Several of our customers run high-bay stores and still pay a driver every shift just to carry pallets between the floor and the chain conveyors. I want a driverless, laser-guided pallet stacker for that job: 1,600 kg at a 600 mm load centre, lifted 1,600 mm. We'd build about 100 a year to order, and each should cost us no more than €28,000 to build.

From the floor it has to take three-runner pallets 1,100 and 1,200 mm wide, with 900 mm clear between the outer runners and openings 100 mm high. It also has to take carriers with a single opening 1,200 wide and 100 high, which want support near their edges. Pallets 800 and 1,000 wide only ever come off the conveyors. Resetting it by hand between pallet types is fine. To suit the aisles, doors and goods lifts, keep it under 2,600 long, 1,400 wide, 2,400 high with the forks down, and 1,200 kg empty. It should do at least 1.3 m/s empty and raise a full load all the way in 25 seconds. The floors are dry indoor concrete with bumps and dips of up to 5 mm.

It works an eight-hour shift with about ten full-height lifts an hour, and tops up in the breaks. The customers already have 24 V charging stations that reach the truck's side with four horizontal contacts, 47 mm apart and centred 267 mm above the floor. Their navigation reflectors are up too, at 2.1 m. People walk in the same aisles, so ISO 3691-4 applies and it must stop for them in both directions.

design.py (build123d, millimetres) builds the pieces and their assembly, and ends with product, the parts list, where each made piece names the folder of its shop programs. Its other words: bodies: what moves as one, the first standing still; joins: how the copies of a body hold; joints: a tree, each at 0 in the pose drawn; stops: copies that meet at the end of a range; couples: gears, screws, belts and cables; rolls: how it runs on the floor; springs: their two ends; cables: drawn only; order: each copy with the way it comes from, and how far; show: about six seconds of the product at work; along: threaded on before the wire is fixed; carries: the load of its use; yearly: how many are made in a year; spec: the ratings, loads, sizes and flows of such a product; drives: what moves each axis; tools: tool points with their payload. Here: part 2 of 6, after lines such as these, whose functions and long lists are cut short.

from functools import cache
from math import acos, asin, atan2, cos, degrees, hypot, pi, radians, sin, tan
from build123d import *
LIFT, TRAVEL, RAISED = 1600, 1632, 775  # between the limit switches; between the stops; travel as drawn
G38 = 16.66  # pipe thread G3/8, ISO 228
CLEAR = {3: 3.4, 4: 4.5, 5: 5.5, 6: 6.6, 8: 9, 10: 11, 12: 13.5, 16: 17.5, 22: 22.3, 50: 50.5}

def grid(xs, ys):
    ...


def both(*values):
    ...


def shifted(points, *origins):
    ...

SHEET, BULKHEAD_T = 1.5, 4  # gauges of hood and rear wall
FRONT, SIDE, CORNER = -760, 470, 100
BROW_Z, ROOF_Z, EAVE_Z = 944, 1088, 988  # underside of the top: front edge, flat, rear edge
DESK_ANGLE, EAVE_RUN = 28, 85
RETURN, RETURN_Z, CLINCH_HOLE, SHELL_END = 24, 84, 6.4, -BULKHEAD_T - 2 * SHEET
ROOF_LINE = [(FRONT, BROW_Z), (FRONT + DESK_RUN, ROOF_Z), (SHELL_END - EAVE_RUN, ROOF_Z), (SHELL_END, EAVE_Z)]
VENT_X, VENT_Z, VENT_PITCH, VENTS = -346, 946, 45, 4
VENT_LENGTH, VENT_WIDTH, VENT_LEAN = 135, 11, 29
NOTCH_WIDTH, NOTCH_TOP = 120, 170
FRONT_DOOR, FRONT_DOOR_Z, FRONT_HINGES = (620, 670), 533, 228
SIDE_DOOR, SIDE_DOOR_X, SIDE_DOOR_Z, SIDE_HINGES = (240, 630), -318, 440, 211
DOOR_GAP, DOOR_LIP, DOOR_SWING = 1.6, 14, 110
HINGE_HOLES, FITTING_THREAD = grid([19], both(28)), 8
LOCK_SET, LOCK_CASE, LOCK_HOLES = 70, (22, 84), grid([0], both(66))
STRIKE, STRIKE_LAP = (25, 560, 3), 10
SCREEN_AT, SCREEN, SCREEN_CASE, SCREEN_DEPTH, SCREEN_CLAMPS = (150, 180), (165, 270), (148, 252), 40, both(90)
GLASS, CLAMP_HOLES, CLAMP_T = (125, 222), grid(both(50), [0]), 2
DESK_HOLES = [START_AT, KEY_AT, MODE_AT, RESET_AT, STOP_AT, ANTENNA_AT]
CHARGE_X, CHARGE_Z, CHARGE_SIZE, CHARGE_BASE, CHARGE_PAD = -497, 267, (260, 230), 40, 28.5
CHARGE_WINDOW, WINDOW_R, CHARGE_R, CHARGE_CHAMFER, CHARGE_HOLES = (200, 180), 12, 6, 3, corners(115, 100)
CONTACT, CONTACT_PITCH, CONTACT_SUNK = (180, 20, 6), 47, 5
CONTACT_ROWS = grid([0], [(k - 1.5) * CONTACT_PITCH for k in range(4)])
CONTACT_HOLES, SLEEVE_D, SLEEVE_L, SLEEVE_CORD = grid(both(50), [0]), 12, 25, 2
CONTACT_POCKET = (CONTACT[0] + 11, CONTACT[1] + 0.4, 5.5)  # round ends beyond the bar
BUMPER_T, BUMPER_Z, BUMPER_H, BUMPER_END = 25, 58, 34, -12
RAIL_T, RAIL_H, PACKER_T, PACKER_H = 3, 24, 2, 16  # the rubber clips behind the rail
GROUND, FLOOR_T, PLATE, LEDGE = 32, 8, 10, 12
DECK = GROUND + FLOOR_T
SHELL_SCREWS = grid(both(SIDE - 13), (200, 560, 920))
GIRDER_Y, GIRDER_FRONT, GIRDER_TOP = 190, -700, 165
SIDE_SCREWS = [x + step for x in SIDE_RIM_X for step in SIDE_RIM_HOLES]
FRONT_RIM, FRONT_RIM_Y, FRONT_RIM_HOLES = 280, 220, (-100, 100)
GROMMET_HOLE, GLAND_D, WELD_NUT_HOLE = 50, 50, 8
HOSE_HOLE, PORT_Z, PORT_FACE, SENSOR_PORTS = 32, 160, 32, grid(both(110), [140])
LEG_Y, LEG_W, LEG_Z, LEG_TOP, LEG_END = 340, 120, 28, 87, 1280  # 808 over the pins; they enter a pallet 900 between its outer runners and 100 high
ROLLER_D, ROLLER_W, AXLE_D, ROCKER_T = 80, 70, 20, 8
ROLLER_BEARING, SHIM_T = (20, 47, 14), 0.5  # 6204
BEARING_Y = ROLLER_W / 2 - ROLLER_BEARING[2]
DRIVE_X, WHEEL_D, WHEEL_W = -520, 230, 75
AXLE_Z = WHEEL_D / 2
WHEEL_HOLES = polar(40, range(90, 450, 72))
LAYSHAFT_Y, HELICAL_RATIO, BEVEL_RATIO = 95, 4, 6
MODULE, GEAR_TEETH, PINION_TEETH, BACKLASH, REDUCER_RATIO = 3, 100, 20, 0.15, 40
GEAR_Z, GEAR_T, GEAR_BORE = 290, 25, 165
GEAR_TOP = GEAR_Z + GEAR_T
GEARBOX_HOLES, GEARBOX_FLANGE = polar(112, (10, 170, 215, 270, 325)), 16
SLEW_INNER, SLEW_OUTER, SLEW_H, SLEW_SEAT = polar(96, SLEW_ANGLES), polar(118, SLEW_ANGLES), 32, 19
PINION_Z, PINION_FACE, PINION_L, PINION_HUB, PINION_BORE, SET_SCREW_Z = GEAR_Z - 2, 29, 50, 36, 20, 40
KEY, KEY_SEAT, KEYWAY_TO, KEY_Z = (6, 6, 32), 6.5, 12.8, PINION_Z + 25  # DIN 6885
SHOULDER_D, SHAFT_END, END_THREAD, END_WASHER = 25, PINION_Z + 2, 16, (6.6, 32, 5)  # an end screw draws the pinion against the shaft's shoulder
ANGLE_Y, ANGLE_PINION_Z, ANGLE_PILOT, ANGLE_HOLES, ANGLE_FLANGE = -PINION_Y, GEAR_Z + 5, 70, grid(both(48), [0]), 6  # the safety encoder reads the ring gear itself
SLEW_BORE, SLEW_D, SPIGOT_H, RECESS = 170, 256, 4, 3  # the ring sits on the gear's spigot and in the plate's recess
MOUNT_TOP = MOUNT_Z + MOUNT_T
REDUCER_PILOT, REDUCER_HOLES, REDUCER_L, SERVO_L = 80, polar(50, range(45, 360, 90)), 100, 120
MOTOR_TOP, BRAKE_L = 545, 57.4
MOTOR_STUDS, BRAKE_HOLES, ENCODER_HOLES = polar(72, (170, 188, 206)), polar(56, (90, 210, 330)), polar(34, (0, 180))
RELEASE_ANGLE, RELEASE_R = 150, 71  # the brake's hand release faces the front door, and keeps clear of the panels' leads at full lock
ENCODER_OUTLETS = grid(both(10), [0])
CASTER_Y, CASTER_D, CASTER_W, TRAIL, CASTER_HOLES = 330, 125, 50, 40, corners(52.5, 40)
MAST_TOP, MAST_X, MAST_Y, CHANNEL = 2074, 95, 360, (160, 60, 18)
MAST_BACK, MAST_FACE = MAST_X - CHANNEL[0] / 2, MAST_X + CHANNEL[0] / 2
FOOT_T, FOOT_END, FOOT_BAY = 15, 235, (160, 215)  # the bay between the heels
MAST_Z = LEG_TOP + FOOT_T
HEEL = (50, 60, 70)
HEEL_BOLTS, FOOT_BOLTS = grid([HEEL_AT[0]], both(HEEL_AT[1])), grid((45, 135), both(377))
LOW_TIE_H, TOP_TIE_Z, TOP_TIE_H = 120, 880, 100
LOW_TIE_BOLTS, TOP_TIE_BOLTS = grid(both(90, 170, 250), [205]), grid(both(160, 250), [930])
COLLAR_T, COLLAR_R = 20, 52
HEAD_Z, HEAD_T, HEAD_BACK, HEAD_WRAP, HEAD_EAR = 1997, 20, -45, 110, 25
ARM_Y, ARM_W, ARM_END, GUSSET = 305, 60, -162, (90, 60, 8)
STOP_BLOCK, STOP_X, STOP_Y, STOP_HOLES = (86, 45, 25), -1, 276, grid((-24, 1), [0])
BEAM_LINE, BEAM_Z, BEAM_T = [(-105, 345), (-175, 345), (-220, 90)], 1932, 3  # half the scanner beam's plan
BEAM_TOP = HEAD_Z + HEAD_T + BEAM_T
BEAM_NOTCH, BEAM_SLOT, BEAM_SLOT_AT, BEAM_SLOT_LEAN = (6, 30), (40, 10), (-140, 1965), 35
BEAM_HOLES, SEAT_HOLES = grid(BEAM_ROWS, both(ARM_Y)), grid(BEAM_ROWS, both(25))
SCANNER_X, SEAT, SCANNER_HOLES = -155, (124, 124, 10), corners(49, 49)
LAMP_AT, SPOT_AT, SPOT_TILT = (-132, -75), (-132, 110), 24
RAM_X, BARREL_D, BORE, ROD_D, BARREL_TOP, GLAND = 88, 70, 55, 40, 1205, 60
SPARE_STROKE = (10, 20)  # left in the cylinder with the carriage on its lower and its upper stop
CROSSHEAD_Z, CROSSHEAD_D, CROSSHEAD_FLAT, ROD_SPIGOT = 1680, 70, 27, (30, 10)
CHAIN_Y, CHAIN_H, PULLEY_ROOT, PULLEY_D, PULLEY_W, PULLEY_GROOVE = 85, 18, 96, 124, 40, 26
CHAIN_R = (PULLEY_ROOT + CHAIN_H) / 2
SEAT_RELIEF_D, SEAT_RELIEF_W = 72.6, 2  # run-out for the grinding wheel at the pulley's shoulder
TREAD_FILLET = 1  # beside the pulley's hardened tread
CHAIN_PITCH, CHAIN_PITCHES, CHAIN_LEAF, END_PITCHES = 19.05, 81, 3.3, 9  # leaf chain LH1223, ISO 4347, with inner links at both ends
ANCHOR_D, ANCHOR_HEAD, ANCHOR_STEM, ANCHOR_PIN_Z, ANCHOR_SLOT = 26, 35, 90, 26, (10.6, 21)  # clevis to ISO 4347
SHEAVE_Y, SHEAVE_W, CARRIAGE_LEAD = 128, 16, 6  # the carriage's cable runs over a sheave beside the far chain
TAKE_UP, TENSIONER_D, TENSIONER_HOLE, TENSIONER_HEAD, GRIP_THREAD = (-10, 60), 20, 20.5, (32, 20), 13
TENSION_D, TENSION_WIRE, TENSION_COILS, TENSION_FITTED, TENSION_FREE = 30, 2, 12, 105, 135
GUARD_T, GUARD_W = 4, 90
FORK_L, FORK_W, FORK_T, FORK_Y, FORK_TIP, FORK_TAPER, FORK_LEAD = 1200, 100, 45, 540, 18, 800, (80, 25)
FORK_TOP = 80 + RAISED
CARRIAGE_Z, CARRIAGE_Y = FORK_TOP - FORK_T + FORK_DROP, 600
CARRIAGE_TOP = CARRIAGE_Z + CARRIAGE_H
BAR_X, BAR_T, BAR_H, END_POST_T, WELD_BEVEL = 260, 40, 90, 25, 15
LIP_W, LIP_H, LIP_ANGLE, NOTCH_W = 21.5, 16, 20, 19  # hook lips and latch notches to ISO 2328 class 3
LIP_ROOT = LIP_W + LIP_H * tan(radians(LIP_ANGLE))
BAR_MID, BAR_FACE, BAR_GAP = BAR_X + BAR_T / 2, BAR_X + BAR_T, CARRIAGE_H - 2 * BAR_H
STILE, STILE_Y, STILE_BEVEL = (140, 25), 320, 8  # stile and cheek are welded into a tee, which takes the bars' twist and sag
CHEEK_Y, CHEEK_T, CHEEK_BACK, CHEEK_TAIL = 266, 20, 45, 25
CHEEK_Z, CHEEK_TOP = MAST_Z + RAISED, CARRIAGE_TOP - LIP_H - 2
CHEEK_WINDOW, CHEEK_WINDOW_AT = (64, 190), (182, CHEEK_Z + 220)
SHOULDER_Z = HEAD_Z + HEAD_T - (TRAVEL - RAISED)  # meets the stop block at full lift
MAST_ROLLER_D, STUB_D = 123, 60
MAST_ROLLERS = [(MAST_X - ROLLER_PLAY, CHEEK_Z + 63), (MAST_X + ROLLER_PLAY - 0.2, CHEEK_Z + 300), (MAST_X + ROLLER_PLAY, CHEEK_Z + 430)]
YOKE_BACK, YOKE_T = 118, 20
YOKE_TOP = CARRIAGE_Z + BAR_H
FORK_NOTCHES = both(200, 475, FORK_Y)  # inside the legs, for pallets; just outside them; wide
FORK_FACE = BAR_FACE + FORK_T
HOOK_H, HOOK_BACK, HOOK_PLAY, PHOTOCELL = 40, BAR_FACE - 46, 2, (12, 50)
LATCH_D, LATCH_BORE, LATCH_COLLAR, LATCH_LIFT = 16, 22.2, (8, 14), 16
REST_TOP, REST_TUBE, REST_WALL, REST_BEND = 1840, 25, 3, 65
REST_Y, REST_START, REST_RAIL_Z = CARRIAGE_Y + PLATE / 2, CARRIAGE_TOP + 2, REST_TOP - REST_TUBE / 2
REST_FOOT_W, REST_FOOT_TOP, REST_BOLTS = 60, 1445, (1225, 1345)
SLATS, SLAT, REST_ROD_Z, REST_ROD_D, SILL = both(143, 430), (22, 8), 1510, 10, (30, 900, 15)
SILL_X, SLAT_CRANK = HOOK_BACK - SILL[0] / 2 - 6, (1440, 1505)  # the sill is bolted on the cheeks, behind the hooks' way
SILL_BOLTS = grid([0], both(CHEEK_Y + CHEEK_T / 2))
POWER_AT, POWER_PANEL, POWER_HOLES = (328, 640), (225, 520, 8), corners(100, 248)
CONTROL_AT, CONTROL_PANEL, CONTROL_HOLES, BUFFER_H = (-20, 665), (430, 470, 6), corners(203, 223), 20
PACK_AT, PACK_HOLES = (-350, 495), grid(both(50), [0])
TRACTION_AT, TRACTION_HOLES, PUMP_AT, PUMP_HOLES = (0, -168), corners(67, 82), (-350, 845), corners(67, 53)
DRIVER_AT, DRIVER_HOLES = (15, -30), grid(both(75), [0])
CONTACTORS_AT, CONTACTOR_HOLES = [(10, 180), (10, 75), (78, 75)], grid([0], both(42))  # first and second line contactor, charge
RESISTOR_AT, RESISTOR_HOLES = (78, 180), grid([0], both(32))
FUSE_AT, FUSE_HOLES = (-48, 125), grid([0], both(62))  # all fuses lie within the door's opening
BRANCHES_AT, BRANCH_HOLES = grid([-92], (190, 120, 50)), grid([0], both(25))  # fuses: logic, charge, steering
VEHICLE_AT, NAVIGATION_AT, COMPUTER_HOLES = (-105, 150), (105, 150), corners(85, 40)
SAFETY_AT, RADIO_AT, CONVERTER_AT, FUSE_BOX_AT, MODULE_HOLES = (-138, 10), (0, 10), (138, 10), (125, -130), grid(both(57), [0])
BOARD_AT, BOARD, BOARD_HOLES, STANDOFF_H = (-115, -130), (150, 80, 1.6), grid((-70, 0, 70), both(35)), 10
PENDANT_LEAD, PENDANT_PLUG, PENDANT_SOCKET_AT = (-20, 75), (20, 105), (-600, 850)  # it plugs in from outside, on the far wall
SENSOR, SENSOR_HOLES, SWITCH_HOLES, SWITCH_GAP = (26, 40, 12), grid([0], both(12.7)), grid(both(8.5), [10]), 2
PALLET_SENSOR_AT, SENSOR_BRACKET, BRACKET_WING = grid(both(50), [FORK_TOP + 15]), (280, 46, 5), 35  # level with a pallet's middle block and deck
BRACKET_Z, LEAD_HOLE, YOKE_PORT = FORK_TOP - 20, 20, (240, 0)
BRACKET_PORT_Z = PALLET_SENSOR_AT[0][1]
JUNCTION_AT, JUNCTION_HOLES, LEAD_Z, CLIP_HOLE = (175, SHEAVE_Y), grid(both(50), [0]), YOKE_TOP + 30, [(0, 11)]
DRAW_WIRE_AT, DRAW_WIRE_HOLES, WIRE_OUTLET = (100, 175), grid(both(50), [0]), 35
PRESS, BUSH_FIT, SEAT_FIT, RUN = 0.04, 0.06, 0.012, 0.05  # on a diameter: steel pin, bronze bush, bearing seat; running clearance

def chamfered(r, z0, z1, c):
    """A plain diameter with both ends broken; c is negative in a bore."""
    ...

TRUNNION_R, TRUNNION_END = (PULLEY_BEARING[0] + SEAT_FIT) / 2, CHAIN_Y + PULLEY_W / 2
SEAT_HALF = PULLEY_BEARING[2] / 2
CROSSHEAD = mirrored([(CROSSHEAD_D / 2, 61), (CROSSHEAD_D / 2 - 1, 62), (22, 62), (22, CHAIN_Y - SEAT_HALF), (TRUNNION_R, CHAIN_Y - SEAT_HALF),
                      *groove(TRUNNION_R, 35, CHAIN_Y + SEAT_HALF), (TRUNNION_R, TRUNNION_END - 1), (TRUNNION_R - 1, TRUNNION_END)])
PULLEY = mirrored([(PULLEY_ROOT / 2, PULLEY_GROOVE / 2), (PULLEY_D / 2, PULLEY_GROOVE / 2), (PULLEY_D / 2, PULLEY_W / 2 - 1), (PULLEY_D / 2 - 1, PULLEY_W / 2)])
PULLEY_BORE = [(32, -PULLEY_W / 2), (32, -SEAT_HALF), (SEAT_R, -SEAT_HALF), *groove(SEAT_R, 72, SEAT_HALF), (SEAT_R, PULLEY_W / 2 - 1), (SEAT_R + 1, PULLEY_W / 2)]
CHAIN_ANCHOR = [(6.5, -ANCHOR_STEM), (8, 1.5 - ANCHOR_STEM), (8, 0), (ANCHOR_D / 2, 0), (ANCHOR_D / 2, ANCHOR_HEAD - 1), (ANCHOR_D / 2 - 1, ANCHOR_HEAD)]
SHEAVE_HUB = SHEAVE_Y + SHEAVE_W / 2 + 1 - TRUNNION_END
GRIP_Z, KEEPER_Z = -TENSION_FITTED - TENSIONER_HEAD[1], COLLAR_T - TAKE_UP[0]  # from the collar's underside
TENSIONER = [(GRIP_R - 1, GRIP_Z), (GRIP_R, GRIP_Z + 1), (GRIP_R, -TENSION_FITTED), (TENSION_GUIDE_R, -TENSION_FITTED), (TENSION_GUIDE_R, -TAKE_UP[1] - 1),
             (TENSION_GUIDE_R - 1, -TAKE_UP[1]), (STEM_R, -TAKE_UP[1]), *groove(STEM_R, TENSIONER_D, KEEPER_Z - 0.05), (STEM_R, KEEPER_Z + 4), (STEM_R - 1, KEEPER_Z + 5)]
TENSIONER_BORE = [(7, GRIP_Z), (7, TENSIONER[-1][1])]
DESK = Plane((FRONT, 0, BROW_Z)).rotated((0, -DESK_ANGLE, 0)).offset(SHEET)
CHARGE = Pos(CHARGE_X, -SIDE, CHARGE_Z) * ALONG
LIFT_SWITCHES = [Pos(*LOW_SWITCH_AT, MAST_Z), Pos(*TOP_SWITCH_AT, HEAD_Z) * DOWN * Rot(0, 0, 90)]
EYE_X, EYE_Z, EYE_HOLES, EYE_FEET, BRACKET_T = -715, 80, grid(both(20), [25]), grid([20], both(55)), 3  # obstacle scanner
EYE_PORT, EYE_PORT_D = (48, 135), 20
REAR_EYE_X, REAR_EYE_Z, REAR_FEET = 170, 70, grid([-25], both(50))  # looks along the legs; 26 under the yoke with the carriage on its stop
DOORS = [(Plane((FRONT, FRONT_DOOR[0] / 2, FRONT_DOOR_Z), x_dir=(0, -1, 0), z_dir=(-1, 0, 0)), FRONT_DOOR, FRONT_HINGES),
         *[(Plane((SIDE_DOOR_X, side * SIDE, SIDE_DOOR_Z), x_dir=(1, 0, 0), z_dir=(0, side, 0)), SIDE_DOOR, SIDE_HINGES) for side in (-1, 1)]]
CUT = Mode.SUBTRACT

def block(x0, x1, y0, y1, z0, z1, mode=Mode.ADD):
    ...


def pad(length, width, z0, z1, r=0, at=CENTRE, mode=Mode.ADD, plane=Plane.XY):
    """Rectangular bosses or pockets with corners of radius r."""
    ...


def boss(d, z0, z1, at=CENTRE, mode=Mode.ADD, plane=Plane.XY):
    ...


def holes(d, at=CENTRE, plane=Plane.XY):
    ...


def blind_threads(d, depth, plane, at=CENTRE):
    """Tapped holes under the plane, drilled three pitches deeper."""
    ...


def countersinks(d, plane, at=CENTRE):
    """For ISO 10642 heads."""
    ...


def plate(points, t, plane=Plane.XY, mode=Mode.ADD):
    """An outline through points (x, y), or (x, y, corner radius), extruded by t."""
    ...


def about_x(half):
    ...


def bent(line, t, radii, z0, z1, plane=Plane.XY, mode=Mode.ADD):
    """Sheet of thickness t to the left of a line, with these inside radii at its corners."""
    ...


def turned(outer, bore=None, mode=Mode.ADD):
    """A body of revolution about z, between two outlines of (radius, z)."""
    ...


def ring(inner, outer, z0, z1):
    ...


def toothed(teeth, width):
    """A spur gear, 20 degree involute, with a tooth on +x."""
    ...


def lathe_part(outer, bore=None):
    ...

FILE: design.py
def make_mast_foot():
    with BuildPart() as foot:
        plate(about_x([(0, LEG_Y + LEG_W / 2), (FOOT_END, LEG_Y + LEG_W / 2, 10), (FOOT_END, FOOT_BAY[1], 10), (*FOOT_BAY, 20)]), FOOT_T)
        holes(CLEAR[12], HEEL_BOLTS + FOOT_BOLTS)
        holes(4, shifted(DRAW_WIRE_HOLES, DRAW_WIRE_AT))
        holes(6, shifted(REAR_FEET, (REAR_EYE_X, 0)))
        blind_threads(3, 7, Plane(Pos(0, 0, -LEG_TOP) * LIFT_SWITCHES[0]), SWITCH_HOLES)
        countersinks(10, Plane((RAM_X, 0, 0), z_dir=(0, 0, -1)))
    return foot.part


@cache
def make_mast_heel():
    with BuildPart() as heel:
        pad(*HEEL[:2], 0, HEEL[2])
        holes(CLEAR[12])
    return heel.part


def make_rear_bracket():
    half = REAR_FEET[1][1] + 14
    with BuildPart() as bracket:
        bent([(0, BRACKET_T - 32), (0, BRACKET_T), (-38, BRACKET_T)], BRACKET_T, [BRACKET_T], -half, half, Plane.XZ)
        holes(CLEAR[6], REAR_FEET)
        holes(CLEAR[4], shifted(EYE_HOLES, (0, REAR_EYE_Z - MAST_Z)), Plane.YZ)
    return bracket.part


def make_lower_tie():
    with BuildPart() as tie:
        block(-MAST_Y, MAST_Y, MAST_Z, MAST_Z + LOW_TIE_H, 0, MAST_BACK)
        holes(12, LOW_TIE_BOLTS)
        holes(HOSE_HOLE, [(0, PORT_Z), *SENSOR_PORTS])
    return tie.part


def make_upper_tie():
    with BuildPart() as tie:
        block(-MAST_Y, MAST_Y, TOP_TIE_Z, TOP_TIE_Z + TOP_TIE_H, 0, MAST_BACK)
        holes(12, TOP_TIE_BOLTS)
    return tie.part


def make_cylinder_collar():
    """Steadies the cylinder and takes the fixed ends of the chains and the cable's tensioner."""
    with BuildPart() as collar:
        plate(about_x([(2, SHEAVE_Y + 24), (62, SHEAVE_Y + 24, 15)]), COLLAR_T)
        boss(2 * COLLAR_R, 0, COLLAR_T, [(RAM_X, 0)])
        holes(BARREL_D + 2, [(RAM_X, 0)])
        holes(CLEAR[16], grid([RAM_X - CHAIN_R], both(CHAIN_Y)))
        holes(TENSIONER_HOLE, [(RAM_X - CHAIN_R, SHEAVE_Y)])
    return collar.part


def make_cable_tensioner():
    """Slides in the collar, between its circlip and the shoulder of the spring's guide; the cable's gland screws into its head."""
    with BuildPart() as tensioner:
        turned(TENSIONER, TENSIONER_BORE)
        blind_threads(20, GRIP_THREAD, Plane((0, 0, GRIP_Z), z_dir=(0, 0, -1)))
    return tensioner.part


def make_tensioner_spring():
    # The coil is drawn as its envelope
    with BuildPart() as spring:
        ring(TENSION_D - 2 * TENSION_WIRE, TENSION_D, 0, TENSION_FITTED)
    return spring.part


def make_mast_head():
    ear, inner, outer = MAST_Y + HEAD_EAR, ARM_Y - ARM_W / 2, ARM_Y + ARM_W / 2
    with BuildPart() as head:
        plate(about_x([(MAST_BACK, MAST_Y + 1), (HEAD_WRAP, MAST_Y + 1), (HEAD_WRAP, ear, 10), (HEAD_BACK + 30, ear, 20), (HEAD_BACK - 20, outer, 20),
                       (ARM_END, outer, 5), (ARM_END, inner, 5), (HEAD_BACK, inner, 20)]), HEAD_T)
        holes(8, BEAM_HOLES)
        holes(12, shifted(STOP_HOLES, *grid([STOP_X], both(STOP_Y))))
        blind_threads(3, 7, Plane(Pos(0, 0, -HEAD_Z) * LIFT_SWITCHES[1]), SWITCH_HOLES)
    return head.part


@cache
def make_head_gusset():
    long, deep, t = GUSSET
    with BuildPart() as gusset:
        plate([(0, 0), (-long, 0), (-long, -10), (-10, -deep), (0, -deep)], t)
    return gusset.part


@cache
def make_lift_stop():
    with BuildPart() as stop:
        pad(*STOP_BLOCK[:2], 0, STOP_BLOCK[2])
        holes(CLEAR[12], STOP_HOLES)
    return stop.part


def make_crosshead():
    with BuildPart() as head:
        turned(CROSSHEAD)
        for side in (-1, 1):
            block(-CROSSHEAD_D, CROSSHEAD_D, side * CROSSHEAD_FLAT, side * CROSSHEAD_D, -CHAIN_Y, CHAIN_Y, CUT)
        boss(ROD_SPIGOT[0], CROSSHEAD_FLAT - ROD_SPIGOT[1] - 1, CROSSHEAD_FLAT, mode=CUT, plane=Plane.XZ)
        holes(CLEAR[12], plane=Plane.XZ)
        blind_threads(10, 22, Plane((0, 0, -TRUNNION_END), z_dir=(0, 0, -1)))
    return head.part


@cache
def make_chain_pulley():
    """The chain's tread is induction-hardened, and the bearing seat ground afterwards."""
    with BuildPart() as pulley:
        turned(PULLEY, PULLEY_BORE)
        fillet([edge for edge in pulley.edges().filter_by(GeomType.CIRCLE) if round(2 * edge.radius) == PULLEY_ROOT], TREAD_FILLET)
        boss(SEAT_RELIEF_D, -SEAT_HALF, SEAT_RELIEF_W - SEAT_HALF, mode=CUT)
    return pulley.part


def make_chain_guard():
    rise, waist, tip = PULLEY_D / 2 + 6 - CROSSHEAD_FLAT, 50, TRUNNION_END + 5
    with BuildPart() as guard:
        bent([(-tip, rise), (-waist, rise), (-waist, 0), (waist, 0), (waist, rise), (tip + SHEAVE_HUB, rise)], GUARD_T, [5] * 4, -GUARD_W / 2, GUARD_W / 2, Plane.YZ)
        holes(CLEAR[12])
    return guard.part


@cache
def make_chain_anchor():
    with BuildPart() as anchor:
        turned(CHAIN_ANCHOR)
        pad(2 * ANCHOR_D, ANCHOR_SLOT[0], ANCHOR_HEAD - ANCHOR_SLOT[1], ANCHOR_HEAD, mode=CUT)
        holes(8, [(0, ANCHOR_PIN_Z)], Plane.XZ)
    return anchor.part


def make_beam_fascia():
    with BuildPart() as fascia:
        bent(about_x(BEAM_LINE), BEAM_T, [BEAM_T] * 4, BEAM_Z + BEAM_T, BEAM_TOP - BEAM_T)
        with BuildSketch(Plane.YZ.offset(BEAM_LINE[-1][0])):
            with Locations((0, BEAM_TOP - BEAM_T)):
                SlotOverall(2 * BEAM_NOTCH[1], BEAM_NOTCH[0], rotation=90)
        extrude(amount=BEAM_T, mode=CUT)
        with BuildSketch(Plane.XZ):
            with Locations(BEAM_SLOT_AT):
                SlotOverall(*BEAM_SLOT, rotation=BEAM_SLOT_LEAN)
        extrude(amount=MAST_Y, both=True, mode=CUT)
    return fascia.part


def beam_plan():
    plate(about_x([BEAM_LINE[0], *[(x, y, 2 * BEAM_T) for x, y in BEAM_LINE[1:]]]), BEAM_T)


def make_beam_deck():
    with BuildPart() as deck:
        beam_plan()
        holes(CLEAR[8], BEAM_HOLES)
        holes(CLEAR[6], SEAT_HOLES)
    return deck.part


def make_beam_soffit():
    with BuildPart() as soffit:
        beam_plan()
        holes(12, SEAT_HOLES)  # for the driver
        holes(CLEAR[22], [LAMP_AT, SPOT_AT])
    return soffit.part


def make_scanner_seat():
    with BuildPart() as seat:
        pad(*SEAT[:2], 0, SEAT[2], 15)
        holes(6, SCANNER_HOLES + shifted(SEAT_HOLES, (-SCANNER_X, 0)))
    return seat.part


# ======== Carriage, forks and backrest
def carrier_bar(way):
    """The lip's crest lies at z = 0, and the bar to this side of it."""
    back, face = -BAR_T / 2, BAR_T / 2
    plate([(face, 0), (face - LIP_W, 0), (face - LIP_ROOT, way * LIP_H), (back, way * LIP_H), (back, way * BAR_H), (face, way * BAR_H)],
          2 * CARRIAGE_Y, Plane.XZ.offset(-CARRIAGE_Y))


def make_lower_bar():
    with BuildPart() as bar:
        carrier_bar(1)
    return bar.part


def make_upper_bar():
    with BuildPart() as bar:
        carrier_bar(-1)
        pad(BAR_T, NOTCH_W, -LIP_H, 0, at=grid([0], FORK_NOTCHES), mode=CUT)
        for side in (-1, 1):
            blind_threads(12, 24, Plane((0, side * CARRIAGE_Y, REST_BOLTS[1] - CARRIAGE_TOP), z_dir=(0, side, 0)))
    return bar.part


@cache
def make_end_post():
    """Bevelled at both ends for double-bevel butt welds, which are ground flush on the fork side."""
    with BuildPart() as post:
        block(-BAR_T / 2, BAR_T / 2, 0, BAR_GAP, -END_POST_T / 2, END_POST_T / 2)
        chamfer(post.edges().filter_by(Axis.Z), WELD_BEVEL)
        holes(12, [(0, REST_BOLTS[0] - YOKE_TOP)])
    return post.part


@cache
def make_stile():
    """Its back lies flush with the bars', and is bevelled for the welds; the other three sides take fillets."""
    with BuildPart() as stile:
        block(-STILE[0] / 2, STILE[0] / 2, 0, BAR_GAP, 0, STILE[1])
        chamfer(stile.edges().filter_by(Axis.X).group_by(Axis.Z)[0], STILE_BEVEL)
        blind_threads(3, 7, Plane.XY.offset(STILE[1]), shifted(CLIP_HOLE, (0, LEAD_Z - YOKE_TOP)))
    return stile.part


@cache
def make_cheek():
    with BuildPart() as cheek:
        plate([(CHEEK_TAIL, CHEEK_Z), (FOOT_END, CHEEK_Z), (FOOT_END + 10, CARRIAGE_Z + LIP_H), (BAR_X, CARRIAGE_Z + LIP_H), (BAR_X, CHEEK_TOP),
               (CHEEK_BACK, CHEEK_TOP, 40), (CHEEK_BACK, SHOULDER_Z), (CHEEK_TAIL, SHOULDER_Z)], CHEEK_T)
        pad(*CHEEK_WINDOW, 0, CHEEK_T, 30, [CHEEK_WINDOW_AT], CUT)
        holes(STUB_D, MAST_ROLLERS)
        blind_threads(10, 24, Plane((SILL_X, CHEEK_TOP, CHEEK_T / 2), z_dir=(0, 1, 0)))
    return cheek.part


def make_chain_yoke():
    with BuildPart() as yoke:
        plate(about_x([(BAR_X, CHEEK_Y), (YOKE_BACK + 30, CHEEK_Y), (YOKE_BACK, CHEEK_Y - 60)]), YOKE_T)
        holes(2 * COLLAR_R + 12, [(RAM_X, 0)])
        holes(CLEAR[16], grid([RAM_X + CHAIN_R], both(CHAIN_Y)))
        holes(CLEAR[5], shifted([(WIRE_OUTLET, 0)], DRAW_WIRE_AT))
        holes(4, shifted(JUNCTION_HOLES, JUNCTION_AT))
        holes(LEAD_HOLE, [YOKE_PORT])
    return yoke.part


def make_sensor_bracket():
    """Its wings guard the pallet sensors and end the forks' inward travel."""
    (wide, high, t), half = SENSOR_BRACKET, SENSOR_BRACKET[0] / 2
    with BuildPart() as bracket:
        bent([(BRACKET_WING, half), (-t, half), (-t, -half), (BRACKET_WING, -half)], t, [t] * 2, BRACKET_Z, BRACKET_Z + high)
        block(-t, 0, -wide / 3, wide / 3, BRACKET_Z + high, CARRIAGE_Z + LIP_H + 25)  # welded behind the lower bar
        holes(3, shifted([(y, x) for x, y in SENSOR_HOLES], *PALLET_SENSOR_AT), Plane.YZ)
        holes(LEAD_HOLE, [(0, BRACKET_PORT_Z)], Plane.YZ)
    return bracket.part


def make_backrest_hoop():
    with BuildPart() as hoop:
        with BuildLine(Plane.YZ) as path:
            FilletPolyline((-REST_Y, REST_START), (-REST_Y, REST_RAIL_Z), (REST_Y, REST_RAIL_Z), (REST_Y, REST_START), radius=REST_BEND)
        with BuildSketch(Plane((0, -REST_Y, REST_START))):
            Circle(REST_TUBE / 2)
            Circle(REST_TUBE / 2 - REST_WALL, mode=CUT)
        sweep(path=path.line)
    return hoop.part


@cache
def make_backrest_foot():
    half, slot = REST_FOOT_W / 2, REST_TUBE / 2 + 0.25
    with BuildPart() as foot:
        plate([(-half, CARRIAGE_Z, 8), (half, CARRIAGE_Z, 8), (half, REST_FOOT_TOP, 4), (-half, REST_FOOT_TOP, 4)], PLATE)
        block(-slot, slot, REST_START, REST_FOOT_TOP, 0, PLATE, CUT)
        holes(CLEAR[12], grid([0], REST_BOLTS))
    return foot.part


@cache
def make_backrest_slat():
    spine = [(SILL_X - BAR_MID, CHEEK_TOP + SILL[2]), (SILL_X - BAR_MID, SLAT_CRANK[0], 30), (0, SLAT_CRANK[1], 30), (0, REST_RAIL_Z - 8)]
    with BuildPart() as slat:
        plate([(x + side * SLAT[0] / 2, *rest) for side in (1, -1) for x, *rest in spine[::side]], SLAT[1])
        holes(REST_TUBE + 0.2, [(0, REST_RAIL_Z)])
        holes(REST_ROD_D + 0.3, [(0, REST_ROD_Z)])
    return slat.part


def make_backrest_rod():
    half = REST_Y - REST_TUBE / 2 - 0.1
    with BuildPart() as rod:
        boss(REST_ROD_D, -half, half)
    return rod.part


def make_backrest_sill():
    with BuildPart() as sill:
        pad(*SILL[:2], 0, SILL[2])
        holes(CLEAR[10], SILL_BOLTS)
    return sill.part


# ======== Cabinet
def desk_height(x):
    return BROW_Z + (x - FRONT) * tan(radians(DESK_ANGLE))


def rim_holes(z):
    holes(CLEAR[6], grid(SIDE_SCREWS, [z]), Plane.XZ)
    holes(CLEAR[6], [(y + step, z) for y in both(FRONT_RIM_Y) for step in FRONT_RIM_HOLES], Plane.YZ)


def make_cabinet_shell():
    knee = FRONT + CORNER
    with BuildPart() as shell:
        bent(about_x([(-BULKHEAD_T, SIDE - RETURN), (-BULKHEAD_T, SIDE), (FRONT, SIDE)]), SHEET, [SHEET, CORNER - SHEET, CORNER - SHEET, SHEET], DECK, ROOF_Z + 10)
        block(SHELL_END - SHEET, 0, -SIDE, SIDE, DECK, RETURN_Z, CUT)
        # The upper edge follows the top's underside, square to the sheet all round.
        plate([(knee, desk_height(knee)), (*ROOF_LINE[1], 3), (*ROOF_LINE[2], 3), ROOF_LINE[3], (10, EAVE_Z), (10, ROOF_Z + 20), (knee, ROOF_Z + 20)],
              2 * SIDE + 20, Plane.XZ.offset(-SIDE - 10), CUT)
        block(FRONT - 10, knee, CORNER - SIDE, SIDE - CORNER, BROW_Z, ROOF_Z + 20, CUT)
        for side in (-1, 1):
            for angle in range(0, 91, 10):
                out = Vector(-cos(radians(angle)), side * sin(radians(angle)))
                edge = Vector(knee, side * (SIDE - CORNER)) + out * CORNER
                with BuildSketch(Plane((edge.X, edge.Y, desk_height(edge.X)), x_dir=out, z_dir=out.cross(Vector(0, 0, 1)))):
                    Rectangle(20, 200, align=(Align.CENTER, Align.MIN))
            loft(mode=CUT)
        with BuildSketch(Plane.XZ):
            with Locations(*[(VENT_X + k * VENT_PITCH, VENT_Z) for k in range(VENTS)]):
                SlotOverall(VENT_LENGTH, VENT_WIDTH, rotation=90 + VENT_LEAN)
        extrude(amount=SIDE, both=True, mode=CUT)
        pad(NOTCH_WIDTH, 2 * NOTCH_TOP, FRONT, FRONT + SHEET, 15, mode=CUT, plane=Plane.YZ)
        for plane, (width, height), hinges in DOORS:
            pad(width + DOOR_GAP, height + DOOR_GAP, -SHEET, 0, 2, [(width / 2, 0)], CUT, plane)
            boss(CLEAR[5], -SHEET, 0, [(-x, y) for x, y in shifted(HINGE_HOLES, *grid([0], both(hinges)))], CUT, plane)
        boss(CLINCH_HOLE, SHELL_END, 0, SHELL_SCREWS, CUT, Plane.YZ)
        boss(CLEAR[22], -SIDE, SHEET - SIDE, [PENDANT_SOCKET_AT], CUT, Plane.XZ)
        rim_holes(BUMPER_Z)
        boss(CLEAR[6], -SHEET, 0, CHARGE_HOLES, CUT, Plane(CHARGE))
        boss(GROMMET_HOLE, -SHEET, 0, mode=CUT, plane=Plane(CHARGE))
    return shell.part


def make_cabinet_top():
    long = CORNER / cos(radians(DESK_ANGLE))
    with BuildPart() as top:
        bent(ROOF_LINE, SHEET, [SHEET] * 2, -SIDE, SIDE, Plane.XZ)
        with BuildSketch(DESK):
            with Locations(*grid([0], both(SIDE))):
                Rectangle(2 * long, 2 * CORNER)
            with Locations(*grid([long], both(SIDE - CORNER))):
                Ellipse(long, CORNER, mode=CUT)
        extrude(amount=5, both=True, mode=CUT)
        pad(SCREEN_CASE[0] + 1, SCREEN_CASE[1] + 1, -SHEET, 0, 2, [SCREEN_AT], CUT, DESK)
        boss(CLEAR[22], -SHEET, 0, DESK_HOLES, CUT, DESK)  # IEC 60947-5-1
    return top.part


def door(size, hinges):
    width, half = size[0], (size[1] - DOOR_GAP) / 2
    with BuildPart() as leaf:
        bent([(half, -DOOR_LIP), (half, 0), (-half, 0), (-half, -DOOR_LIP)], SHEET, [SHEET] * 2, DOOR_GAP / 2, width - DOOR_GAP / 2, Plane.YZ)
        holes(CLEAR[5], shifted(HINGE_HOLES, *grid([0], both(hinges))))
        holes(CLEAR[4], shifted(LOCK_HOLES, (width - LOCK_SET, 0)))
        pad(LOCK_CASE[0] + 0.6, LOCK_CASE[1] + 0.6, -SHEET, 0, 2, [(width - LOCK_SET, 0)], CUT)
    return leaf.part


def make_front_door():
    return door(FRONT_DOOR, FRONT_HINGES)


@cache
def make_side_door():
    return door(SIDE_DOOR, SIDE_HINGES)


@cache
def make_door_strike():
    with BuildPart() as strike:
        pad(*STRIKE[:2], 0, STRIKE[2], 2)
    return strike.part


@cache
def make_screen_clamp():
    half, leg = SCREEN_CASE[0] / 2 + 6, SCREEN_DEPTH + CLAMP_T - SHEET
    with BuildPart() as clamp:
        bent([(-half, leg), (-half, 0), (half, 0), (half, leg)], CLAMP_T, [CLAMP_T] * 2, -10, 10, Plane.XZ)
        holes(CLEAR[4], CLAMP_HOLES)
    return clamp.part


def round_the_foot(start, out, high, mode=Mode.ADD):
    """A band between two distances from the shell."""
    bent(about_x([(BUMPER_END, SIDE + out), (FRONT - out, SIDE + out)]), out - start, [CORNER - 0.5 + start] * 2, -high / 2, high / 2, mode=mode)


def make_rail_packer():
    with BuildPart() as packer:
        round_the_foot(0, PACKER_T, PACKER_H)
        rim_holes(0)
    return packer.part


def make_bumper_rail():
    with BuildPart() as rail:
        round_the_foot(PACKER_T, PACKER_T + RAIL_T, RAIL_H)
        rim_holes(0)
    return rail.part


def make_scanner_bracket():
    """Its roof and wings shut the notch against fingers."""
    front, half, high = FRONT + SHEET + 1 - EYE_X, NOTCH_WIDTH / 2 + 15, NOTCH_TOP - DECK + 3
    with BuildPart() as bracket:
        bent([(front, high), (0, high), (0, 0), (32, 0)], BRACKET_T, [BRACKET_T] * 2, 6 - half, half - 6, Plane.XZ)
        bent([(front, half), (0, half), (0, -half), (front, -half)], BRACKET_T, [BRACKET_T] * 2, 9, high - 6)
        holes(CLEAR[6], EYE_FEET)
        holes(CLEAR[4], shifted(EYE_HOLES, (0, EYE_Z - DECK)), Plane.YZ)
        holes(EYE_PORT_D, shifted([EYE_PORT], (0, -DECK)), Plane.YZ)
    return bracket.part


def make_charging_base():
    with BuildPart() as base:
        pad(*CHARGE_SIZE, 0, CHARGE_BASE, CHARGE_R)
        pad(*CHARGE_WINDOW, 0, CHARGE_BASE, WINDOW_R, mode=CUT)
        holes(CLEAR[6], CHARGE_HOLES)
    return base.part


def make_charging_insulator():
    with BuildPart() as insulator:
        pad(*CHARGE_SIZE, 0, CHARGE_PAD, CHARGE_R)
        chamfer(insulator.edges().group_by(Axis.Z)[-1], CHARGE_CHAMFER)
        pad(*CONTACT_POCKET[:2], CHARGE_PAD - CONTACT_SUNK, CHARGE_PAD, CONTACT_POCKET[2], CONTACT_ROWS, CUT)
        holes(SLEEVE_D + 0.5, shifted(CONTACT_HOLES, *CONTACT_ROWS))
        blind_threads(6, 21, Plane((0, 0, 0), x_dir=(1, 0, 0), z_dir=(0, 0, -1)), CHARGE_HOLES)
    return insulator.part


@cache
def make_contact_bar():
    with BuildPart() as bar:
        pad(*CONTACT[:2], -CONTACT[2], 0)
        countersinks(6, Plane.XY, CONTACT_HOLES)
    return bar.part


# ======== Panels and the output board
POWER_SCREWS = (shifted(TRACTION_HOLES, TRACTION_AT) + shifted(DRIVER_HOLES, DRIVER_AT) + shifted(CONTACTOR_HOLES, *CONTACTORS_AT)
                + shifted(FUSE_HOLES, FUSE_AT) + shifted(BRANCH_HOLES, *BRANCHES_AT) + shifted(RESISTOR_HOLES, RESISTOR_AT))
CONTROL_SCREWS = shifted(COMPUTER_HOLES, VEHICLE_AT, NAVIGATION_AT) + shifted(MODULE_HOLES, SAFETY_AT, RADIO_AT, CONVERTER_AT, FUSE_BOX_AT)

def make_power_panel():
    with BuildPart() as panel:
        pad(*POWER_PANEL[:2], -POWER_PANEL[2], 0, 6)
        holes(CLEAR[6], POWER_HOLES)
        holes(4, POWER_SCREWS)
    return panel.part


def make_control_panel():
    with BuildPart() as panel:
        pad(*CONTROL_PANEL[:2], -CONTROL_PANEL[2], 0, 6)
        holes(CLEAR[6], CONTROL_HOLES)
        holes(4, CONTROL_SCREWS)
        holes(3, shifted(BOARD_HOLES, BOARD_AT))
    return panel.part


def make_output_board():
    with BuildPart() as board:
        pad(*BOARD[:2], 0, BOARD[2])
        holes(3.2, BOARD_HOLES)
    return board.part


# ======== Bought: wheels
@cache
def make_load_roller():
    with BuildPart() as hub:
        ring(40, 62, -ROLLER_W / 2, ROLLER_W / 2)
        for side in (-1, 1):
            boss(ROLLER_BEARING[1] - SEAT_FIT, side * BEARING_Y, side * ROLLER_W / 2, mode=CUT)
    return hub.part


def tyre(bore, d, width):
    return lathe_part(chamfered(d / 2, -width / 2, width / 2, 3), [(bore / 2, -width / 2), (bore / 2, width / 2)])


@cache
def make_load_tyre():
    return tyre(62, ROLLER_D, ROLLER_W - 2)


def make_drive_tyre():
    return tyre(180, WHEEL_D, WHEEL_W)


def make_drive_wheel():
    with BuildPart() as wheel:
        ring(164, 180, -WHEEL_W / 2, WHEEL_W / 2)
        ring(45.05, 170, 5, 20)
        holes(CLEAR[10], WHEEL_HOLES)
    return wheel.part


@cache
def make_caster_plate():
    with BuildPart() as top:
        pad(135, 110, GIRDER_TOP - 12, GIRDER_TOP, 12)
        turned([(34, 139), (34, 145), (28, 145), (28, GIRDER_TOP - 12)])  # swivel race
        holes(CLEAR[10], CASTER_HOLES)
    return top.part


@cache
def make_caster_fork():
    axle = (TRAIL, CASTER_D / 2)
    with BuildPart() as fork:
        turned([(44, 131), (44, 151)])
        turned([(34.05, 138.95), (34.05, 145.05), (28.05, 145.05), (28.05, 151)], mode=CUT)
        for y in (CASTER_W / 2 + 1, -CASTER_W / 2 - 9):
            plate([(-28, 132), (TRAIL - 16, axle[1] - 18, 12), (TRAIL + 22, axle[1] - 18, 12), (28, 132)], 8, Plane.XZ.offset(y))
        boss(20, -CASTER_W / 2 - 14, CASTER_W / 2 + 14, [axle], plane=Plane.XZ)
    return fork.part


@cache
def make_caster_wheel():
    with BuildPart() as wheel:
        add(tyre(40, CASTER_D, CASTER_W))
        ring(20.05, 42, -CASTER_W / 2 - 0.8, CASTER_W / 2 + 0.8)
    return wheel.part


# ======== Bought: vertical drive unit; gears are drawn at their pitch diameters and bearings as plain rings
WHEEL_PLANE = Plane((0, 0, AXLE_Z), x_dir=(1, 0, 0), z_dir=(0, 1, 0))
WHEEL_BEARINGS, MOTOR_BEARINGS, LAYSHAFT_BEARINGS = (49, 104), (GEAR_TOP + 4, MOTOR_TOP - 19), (205, 228)


def make_gear_housing():
    lay = [(0, LAYSHAFT_Y)]
    with BuildPart() as housing:
        boss(176, 42, 130, plane=WHEEL_PLANE)
        fillet(housing.edges().filter_by(GeomType.CIRCLE), 8)
        pad(100, 84, AXLE_Z, 245, 20, [(0, 86)])
        boss(168, 238, GEAR_Z, lay)
        boss(120, 238, GEAR_Z)
        boss(250, GEAR_Z - GEARBOX_FLANGE, GEAR_Z)
        boss(GEAR_BORE - RUN, GEAR_Z, GEAR_TOP)
        boss(156, 248, 274, lay, CUT)  # oil rooms
        boss(44, 248, GEAR_TOP, mode=CUT)
        boss(156, 68, 104, mode=CUT, plane=WHEEL_PLANE)
        boss(34, 160, 248, lay, CUT)
        boss(47, LAYSHAFT_BEARINGS[0], LAYSHAFT_BEARINGS[1] + 14, lay, CUT)
        boss(68, WHEEL_BEARINGS[0], WHEEL_BEARINGS[1] + 19, mode=CUT, plane=WHEEL_PLANE)
        boss(62, 42, WHEEL_BEARINGS[0], mode=CUT, plane=WHEEL_PLANE)
        boss(CLEAR[10], GEAR_Z - GEARBOX_FLANGE, GEAR_Z, GEARBOX_HOLES, CUT)
    return housing.part


def make_wheel_shaft():
    with BuildPart() as shaft:
        turned([(21.5, 8), (22.5, 9), (22.5, 20), (52, 20), (52, 38), (19.98, 38), (19.98, 69), (75, 69), (75, 81), (19.98, 81), (19.98, 122)])
        boss(10, 20, 38, WHEEL_HOLES, CUT)
    return shaft.part


def make_layshaft():
    return lathe_part([(9, 165), (12.5, 190), (9.98, 190), (9.98, 250), (75.7, 250), (75.7, 272)])


def make_traction_stator():
    with BuildPart() as stator:
        turned([(80, GEAR_TOP), (80, 345), (76, 345), (76, 515), (80, 515), (80, MOTOR_TOP)], [(15, GEAR_TOP), (15, MOTOR_TOP)])
        with Locations((0, 0, 430)):
            with PolarLocations(77, 24):
                Box(5.5, 4, 170)  # cooling ribs
        boss(91, 342, 518, mode=CUT)
        for z in MOTOR_BEARINGS:
            boss(52, z, z + 15, mode=CUT)
        boss(8, MOTOR_TOP, MOTOR_TOP + 22, MOTOR_STUDS)
        boss(6, MOTOR_TOP - 16, MOTOR_TOP, BRAKE_HOLES, CUT)
    return stator.part


def make_traction_rotor():
    with BuildPart() as rotor:
        turned([(18.7, 250), (18.7, 272), (12.48, 272), (12.48, 334.1), (16, 334.1), (16, 352), (45, 352), (45, 508), (16, 508), (16, 525.9), (12.48, 525.9),
                (12.48, MOTOR_TOP + 8), (9.99, MOTOR_TOP + 8), (9.99, MOTOR_TOP + BRAKE_L + 4), (5, MOTOR_TOP + BRAKE_L + 4), (5, MOTOR_TOP + BRAKE_L + 14)])
        block(-2.99, 2.99, 0, 12.5, MOTOR_TOP + 10, MOTOR_TOP + 28)  # key for the brake's hub
    return rotor.part


def make_brake():
    release = Plane.XY.rotated((0, 0, RELEASE_ANGLE))
    with BuildPart() as brake:
        ring(35, 128, 0, 9)  # flange
        turned([(63.5, 18.1), (63.5, 25), (64, 25), (64, BRAKE_L - 1), (63, BRAKE_L)], [(17.5, 18.1), (17.5, BRAKE_L)])  # armature and coil
        boss(10, 9, 19, BRAKE_HOLES)
        pad(18, 20, 28, 44, at=[(RELEASE_R - 2, 0)], plane=release)  # the hand release is drawn at rest
        boss(8, 44, 130, [(RELEASE_R, 0)], plane=release)
        with Locations(release.location * Pos(RELEASE_R, 0, 135)):
            Sphere(12)
        holes(6.4, BRAKE_HOLES)
        boss(4, BRAKE_L - 10, BRAKE_L, ENCODER_HOLES, CUT)
    return brake.part


def make_brake_disc():
    with BuildPart() as disc:
        turned([(50, 9.15), (50, 17.95), (17, 17.95), (17, 29)], [(10, 9.15), (10, 29)])
        block(-3, 3, 0, KEYWAY_TO, 9, 29, CUT)
    return disc.part


def make_wheel_encoder():
    with BuildPart() as encoder:
        boss(80, 0, 4)
        turned([(27, 4), (27, 26), (25, 28)])
        boss(31, 0, 18, mode=CUT)
        boss(12, 28, 38, ENCODER_OUTLETS)
        holes(CLEAR[4], ENCODER_HOLES)
    return encoder.part


# ======== Bought: steering; the slewing ring's balls are drawn as a vee
RACE = [(106.5, 11), (111.5, 16), (106.5, 21)]


def make_slewing_inner_ring():
    with BuildPart() as inner:
        turned([(106.5, 0), *RACE, (106.5, SLEW_H - 4)], [(SLEW_BORE / 2, 0), (SLEW_BORE / 2, SLEW_H - 4)])
        holes(CLEAR[8], SLEW_INNER)
        boss(14.5, SLEW_SEAT, SLEW_H, SLEW_INNER, CUT)
    return inner.part


def make_slewing_outer_ring():
    with BuildPart() as outer:
        turned(chamfered(SLEW_D / 2, 4, SLEW_H, 1), [(r + 0.05, z) for r, z in [(106.5, 4), *RACE, (106.5, SLEW_H)]])
        holes(8, SLEW_OUTER)
    return outer.part


def make_steering_reducer():
    with BuildPart() as reducer:
        pad(90, 90, 0, 10, 8)
        boss(REDUCER_PILOT - RUN, -4, REDUCER_L - 20)
        pad(62, 62, REDUCER_L - 20, REDUCER_L, 6)
        holes(SHOULDER_D + RUN)
        boss(64, 25, 72, mode=CUT)
        boss(CLEAR[6], 0, 10, REDUCER_HOLES, CUT)
    return reducer.part


def make_steering_shaft():
    r, shoulder, seat = PINION_BORE / 2 - 0.01, SHOULDER_D / 2, PINION_Z + PINION_L
    with BuildPart() as shaft:
        turned([(r - 1, SHAFT_END), (r, SHAFT_END + 1), (r, seat), (shoulder, seat), (shoulder, MOUNT_TOP + 25.1), (31, MOUNT_TOP + 25.1), (31, MOUNT_TOP + 71.9)])
        boss(6, SHAFT_END, SHAFT_END + END_THREAD, mode=CUT)  # centre hole DIN 332 DR M6
        boss(12, MOUNT_TOP + 50, MOUNT_TOP + 72, mode=CUT)
        block(KEY_SEAT, r, -KEY[1] / 2, KEY[1] / 2, KEY_Z - KEY[2] / 2, KEY_Z + KEY[2] / 2, CUT)
    return shaft.part


def make_steering_stator():
    with BuildPart() as stator:
        pad(60, 60, 0, SERVO_L - 28, 8)
        boss(56, SERVO_L - 28, SERVO_L)  # absolute encoder
        boss(14, SERVO_L, SERVO_L + 12, grid(both(14), [0]))
        boss(33, 12, 80, mode=CUT)
        boss(14.05, 0, 100, mode=CUT)
    return stator.part


def make_steering_rotor():
    return lathe_part([(5.5, -48), (5.5, -26), (7, -26), (7, 12.1), (16, 12.1), (16, 79.9), (7, 79.9), (7, 98)])


def make_steering_encoder():
    with BuildPart() as encoder:
        pad(112, 76, 0, ANGLE_FLANGE, 30)
        turned([(15, -48), (15, -4), ((ANGLE_PILOT - RUN) / 2, -4), ((ANGLE_PILOT - RUN) / 2, 0), (29, 0), (29, 58), (27, 60), (7, 60), (7, 72)])
        boss(10.05, -48, 10, mode=CUT)
        boss(30, 10, 30, mode=CUT)
        holes(CLEAR[6], ANGLE_HOLES)
    return encoder.part


def make_encoder_pinion():
    top = MOUNT_TOP - ANGLE_PINION_Z
    with BuildPart() as pinion:
        toothed(PINION_TEETH, GEAR_T - 10)
        turned([(5, 0), (5, top + 10.1), (14.5, top + 10.1), (14.5, top + 29.9)])
    return pinion.part


@cache
def make_steering_switch():
    return lathe_part([(4, -34), (4, 0), (7, 0), (7, 4), (4, 4), (4, 20)])


def make_key():
    with BuildPart() as key:
        Box(*KEY)
    return key.part


# ======== Bought: lift
PISTON_L = 50
PISTON_TOP = BARREL_TOP - GLAND - SPARE_STROKE[1] - (TRAVEL - RAISED) / 2


def make_cylinder_barrel():
    bottom = PISTON_TOP - PISTON_L - RAISED / 2 - SPARE_STROKE[0]
    with BuildPart() as barrel:
        turned([(BARREL_D / 2 - 1, MAST_Z), (BARREL_D / 2, MAST_Z + 1), (BARREL_D / 2, BARREL_TOP - 40), (39, BARREL_TOP - 40), (39, BARREL_TOP - 3), (36, BARREL_TOP)])
        turned([(17, PORT_Z - 15), (17, bottom), (BORE / 2, bottom), (BORE / 2, BARREL_TOP - GLAND), (ROD_D / 2 + 0.03, BARREL_TOP - GLAND),
                (ROD_D / 2 + 0.03, BARREL_TOP)], mode=CUT)
        boss(50, BARREL_TOP - 12, BARREL_TOP - 5, mode=CUT)  # wiper groove
        boss(30, -BARREL_D, -PORT_FACE, [(0, PORT_Z)], CUT, Plane.YZ)
        boss(G38, -BARREL_D, 0, [(0, PORT_Z)], CUT, Plane.YZ)
        boss(10, MAST_Z, MAST_Z + 20, mode=CUT)
    return barrel.part


def make_cylinder_rod():
    seat, r, piston, spigot = CROSSHEAD_Z - CROSSHEAD_FLAT, ROD_D / 2, BORE / 2 - 0.03, (ROD_SPIGOT[0] - 0.2) / 2
    with BuildPart() as rod:
        turned([(piston, PISTON_TOP - PISTON_L), (piston, PISTON_TOP - 40), (22.5, PISTON_TOP - 40), (22.5, PISTON_TOP - 30), (piston, PISTON_TOP - 30),
                (piston, PISTON_TOP), (r, PISTON_TOP), (r, seat), (spigot, seat), (spigot, seat + ROD_SPIGOT[1] - 1), (spigot - 1, seat + ROD_SPIGOT[1])])
        boss(12, seat - 20, seat + ROD_SPIGOT[1], mode=CUT)
    return rod.part


@cache
def make_roller_stub():
    with BuildPart() as stub:
        turned([(STUB_D / 2 - 1, -16), (STUB_D / 2 - 0.01, -15), (STUB_D / 2 - 0.01, 0), (40, 0), (40, 13.9), (35, 13.9), (35, 46.1)])
        boss(44, 28, 46.1, mode=CUT)
    return stub.part


@cache
def make_roller_cover():
    web = MAST_Y - CHANNEL[2] - CHEEK_Y - CHEEK_T
    with BuildPart() as cover:
        turned([(21, 29), (22, 30), (22, 46.1), (40, 46.1), (40, 51)])
        boss(24, -12, 12, [(0, web - 12.2)], plane=Plane.YZ)  # side-thrust roller
    return cover.part


@cache
def make_mast_roller():
    return lathe_part(chamfered(MAST_ROLLER_D / 2, 14, 51, 3), [(35.03, 14), (35.03, 46), (41, 46), (41, 51)])


@cache
def make_chain_end():
    """The links that never reach the pulley."""
    with BuildPart() as chain:
        for k in range(END_PITCHES):
            for start, leaves in ((-2.5, 1), (1.5, 1)) if k % 2 else ((-1.5, 3),):
                with BuildSketch(Plane.XZ.offset(start * CHAIN_LEAF)):
                    with Locations((0, (k + 0.5) * CHAIN_PITCH)):
                        SlotCenterToCenter(CHAIN_PITCH, CHAIN_H, rotation=90)
                extrude(amount=leaves * CHAIN_LEAF)
        boss(8, -3 * CHAIN_LEAF, 3 * CHAIN_LEAF, [(0, (k + 1) * CHAIN_PITCH) for k in range(END_PITCHES)], plane=Plane.XZ)
        holes(8, plane=Plane.XZ)
    return chain.part


def make_sheave_hub():
    return lathe_part([(13, 0), (13, SHEAVE_HUB - SHEAVE_W - 1.1), (10, SHEAVE_HUB - SHEAVE_W - 1.1), (10, SHEAVE_HUB - 0.9), (13, SHEAVE_HUB - 0.9), (13, SHEAVE_HUB)],
                      [(5.1, 0), (5.1, SHEAVE_HUB)])


def make_cable_sheave():
    with BuildPart() as sheave:
        ring(20.05, PULLEY_D + 6, -SHEAVE_W / 2, SHEAVE_W / 2)
        with BuildSketch(Plane.XZ):
            with Locations((CHAIN_R + 10.5, 0)):
                SlotCenterToCenter(20, CARRIAGE_LEAD + 1)
        revolve(axis=Axis.Z, mode=CUT)
    return sheave.part


FORK_EYE = Plane((FORK_FACE + FORK_L, 0, FORK_TOP - FORK_TIP / 2), x_dir=(0, 1, 0), z_dir=(1, 0, 0))
LATCH = Pos(BAR_FACE - LIP_W / 2, 0, CARRIAGE_TOP)


@cache
def make_fork():
    sole, tip, back, crest = FORK_TOP - FORK_T, FORK_FACE + FORK_L, HOOK_BACK, BAR_FACE - LIP_W - 0.1
    crown, chin, nose = CARRIAGE_TOP + HOOK_H, CARRIAGE_Z - HOOK_PLAY, LIP_H - HOOK_PLAY
    root = crest - nose * tan(radians(LIP_ANGLE))
    with BuildPart() as fork:
        plate([(BAR_FACE, sole, 40), (tip - FORK_TAPER, sole), (tip, FORK_TOP - FORK_TIP, 2), (tip, FORK_TOP, 2), (FORK_FACE, FORK_TOP, 20),
               (FORK_FACE, crown, 6), (back, crown, 20), (back, CARRIAGE_TOP - nose), (root, CARRIAGE_TOP - nose), (crest, CARRIAGE_TOP),
               (BAR_FACE, CARRIAGE_TOP), (BAR_FACE, chin), (crest, chin), (root, chin + nose), (back, chin + nose),
               (back, chin - 24, 10), (BAR_FACE, chin - 24, 8)], FORK_W, Plane.XZ.offset(-FORK_W / 2))
        for side in (-1, 1):  # the tip leads in
            edge = side * FORK_W / 2
            plate([(tip - FORK_LEAD[0], edge), (tip, edge - side * FORK_LEAD[1]), (tip, edge)], FORK_T, Plane.XY.offset(sole), CUT)
        boss(PHOTOCELL[0], -PHOTOCELL[1], 0, mode=CUT, plane=FORK_EYE)
        boss(10, BAR_FACE, BAR_FACE + 4, [(0, LEAD_Z)], CUT, Plane.YZ)  # socket
        boss(LATCH_D + 0.2, 0, HOOK_H, mode=CUT, plane=Plane(LATCH))
        boss(LATCH_BORE, LATCH_COLLAR[0], HOOK_H, mode=CUT, plane=Plane(LATCH))
    return fork.part


@cache
def make_fork_latch():
    r, (low, high) = LATCH_D / 2, LATCH_COLLAR
    with BuildPart() as latch:
        turned([(r - 1.5, HOOK_PLAY - LIP_H), (r, HOOK_PLAY + 1.5 - LIP_H), (r, low), (r + 3, low), (r + 3, high), (r, high), (r, HOOK_H + 16)])
        plate([(-12, HOOK_H + 1, 4), (14, HOOK_H + 1, 4), (38, HOOK_H + 22, 3), (34, HOOK_H + 30, 3), (-12, HOOK_H + 20, 6)], 20, Plane.XZ.offset(-10))  # lever
    return latch.part


@cache
def make_fork_photocell():
    with BuildPart() as cell:
        boss(PHOTOCELL[0], -PHOTOCELL[1], -2)
    return cell.part


def make_junction_box():
    with BuildPart() as box:
        module_base(JUNCTION_HOLES, 50)
        pad(84, 50, EAR_T, 36, 5)
        boss(16, 36, 56, [(RAM_X + CHAIN_R - JUNCTION_AT[0], 0)])  # cord grip
    return box.part


def make_power_pack():
    with BuildPart() as pack:
        pad(140, 70, 0, 160, 3)  # manifold
        boss(36, 160, 215, [(-30, 0)])  # proportional lowering valve
        boss(32, 160, 210, [(12, 0)])  # seat valve, in series with it
        boss(24, 160, 190, [(50, 0)])  # relief valve
        boss(10, 0, 20, PACK_HOLES, CUT)
        boss(G38, 0, 15, mode=CUT)
        boss(125, -245, -35, [(0, 85)], plane=Plane.XZ)  # motor
        fillet(pack.edges().sort_by(Axis.Y)[-1], 10)
        boss(10, -262, -245, grid(both(25), [105]), plane=Plane.XZ)
        pad(185, 150, 35, 295, 25, [(0, 85)], plane=Plane.XZ)  # tank
        boss(18, 15, 35, [(82, 85)], plane=Plane.XZ)  # filler and breather
    return pack.part


def make_draw_wire_encoder():
    with BuildPart() as encoder:
        module_base(DRAW_WIRE_HOLES, 70)
        pad(86, 70, 4, 42, 8)
        boss(10, 42, 48, [(WIRE_OUTLET, 0)])
    return encoder.part


def block_sensor(spots):
    with BuildPart() as sensor:
        pad(*SENSOR[:2], 0, SENSOR[2], 2)
        holes(CLEAR[3], spots)
    return sensor.part


@cache
def make_lift_switch():
    return block_sensor(SWITCH_HOLES)
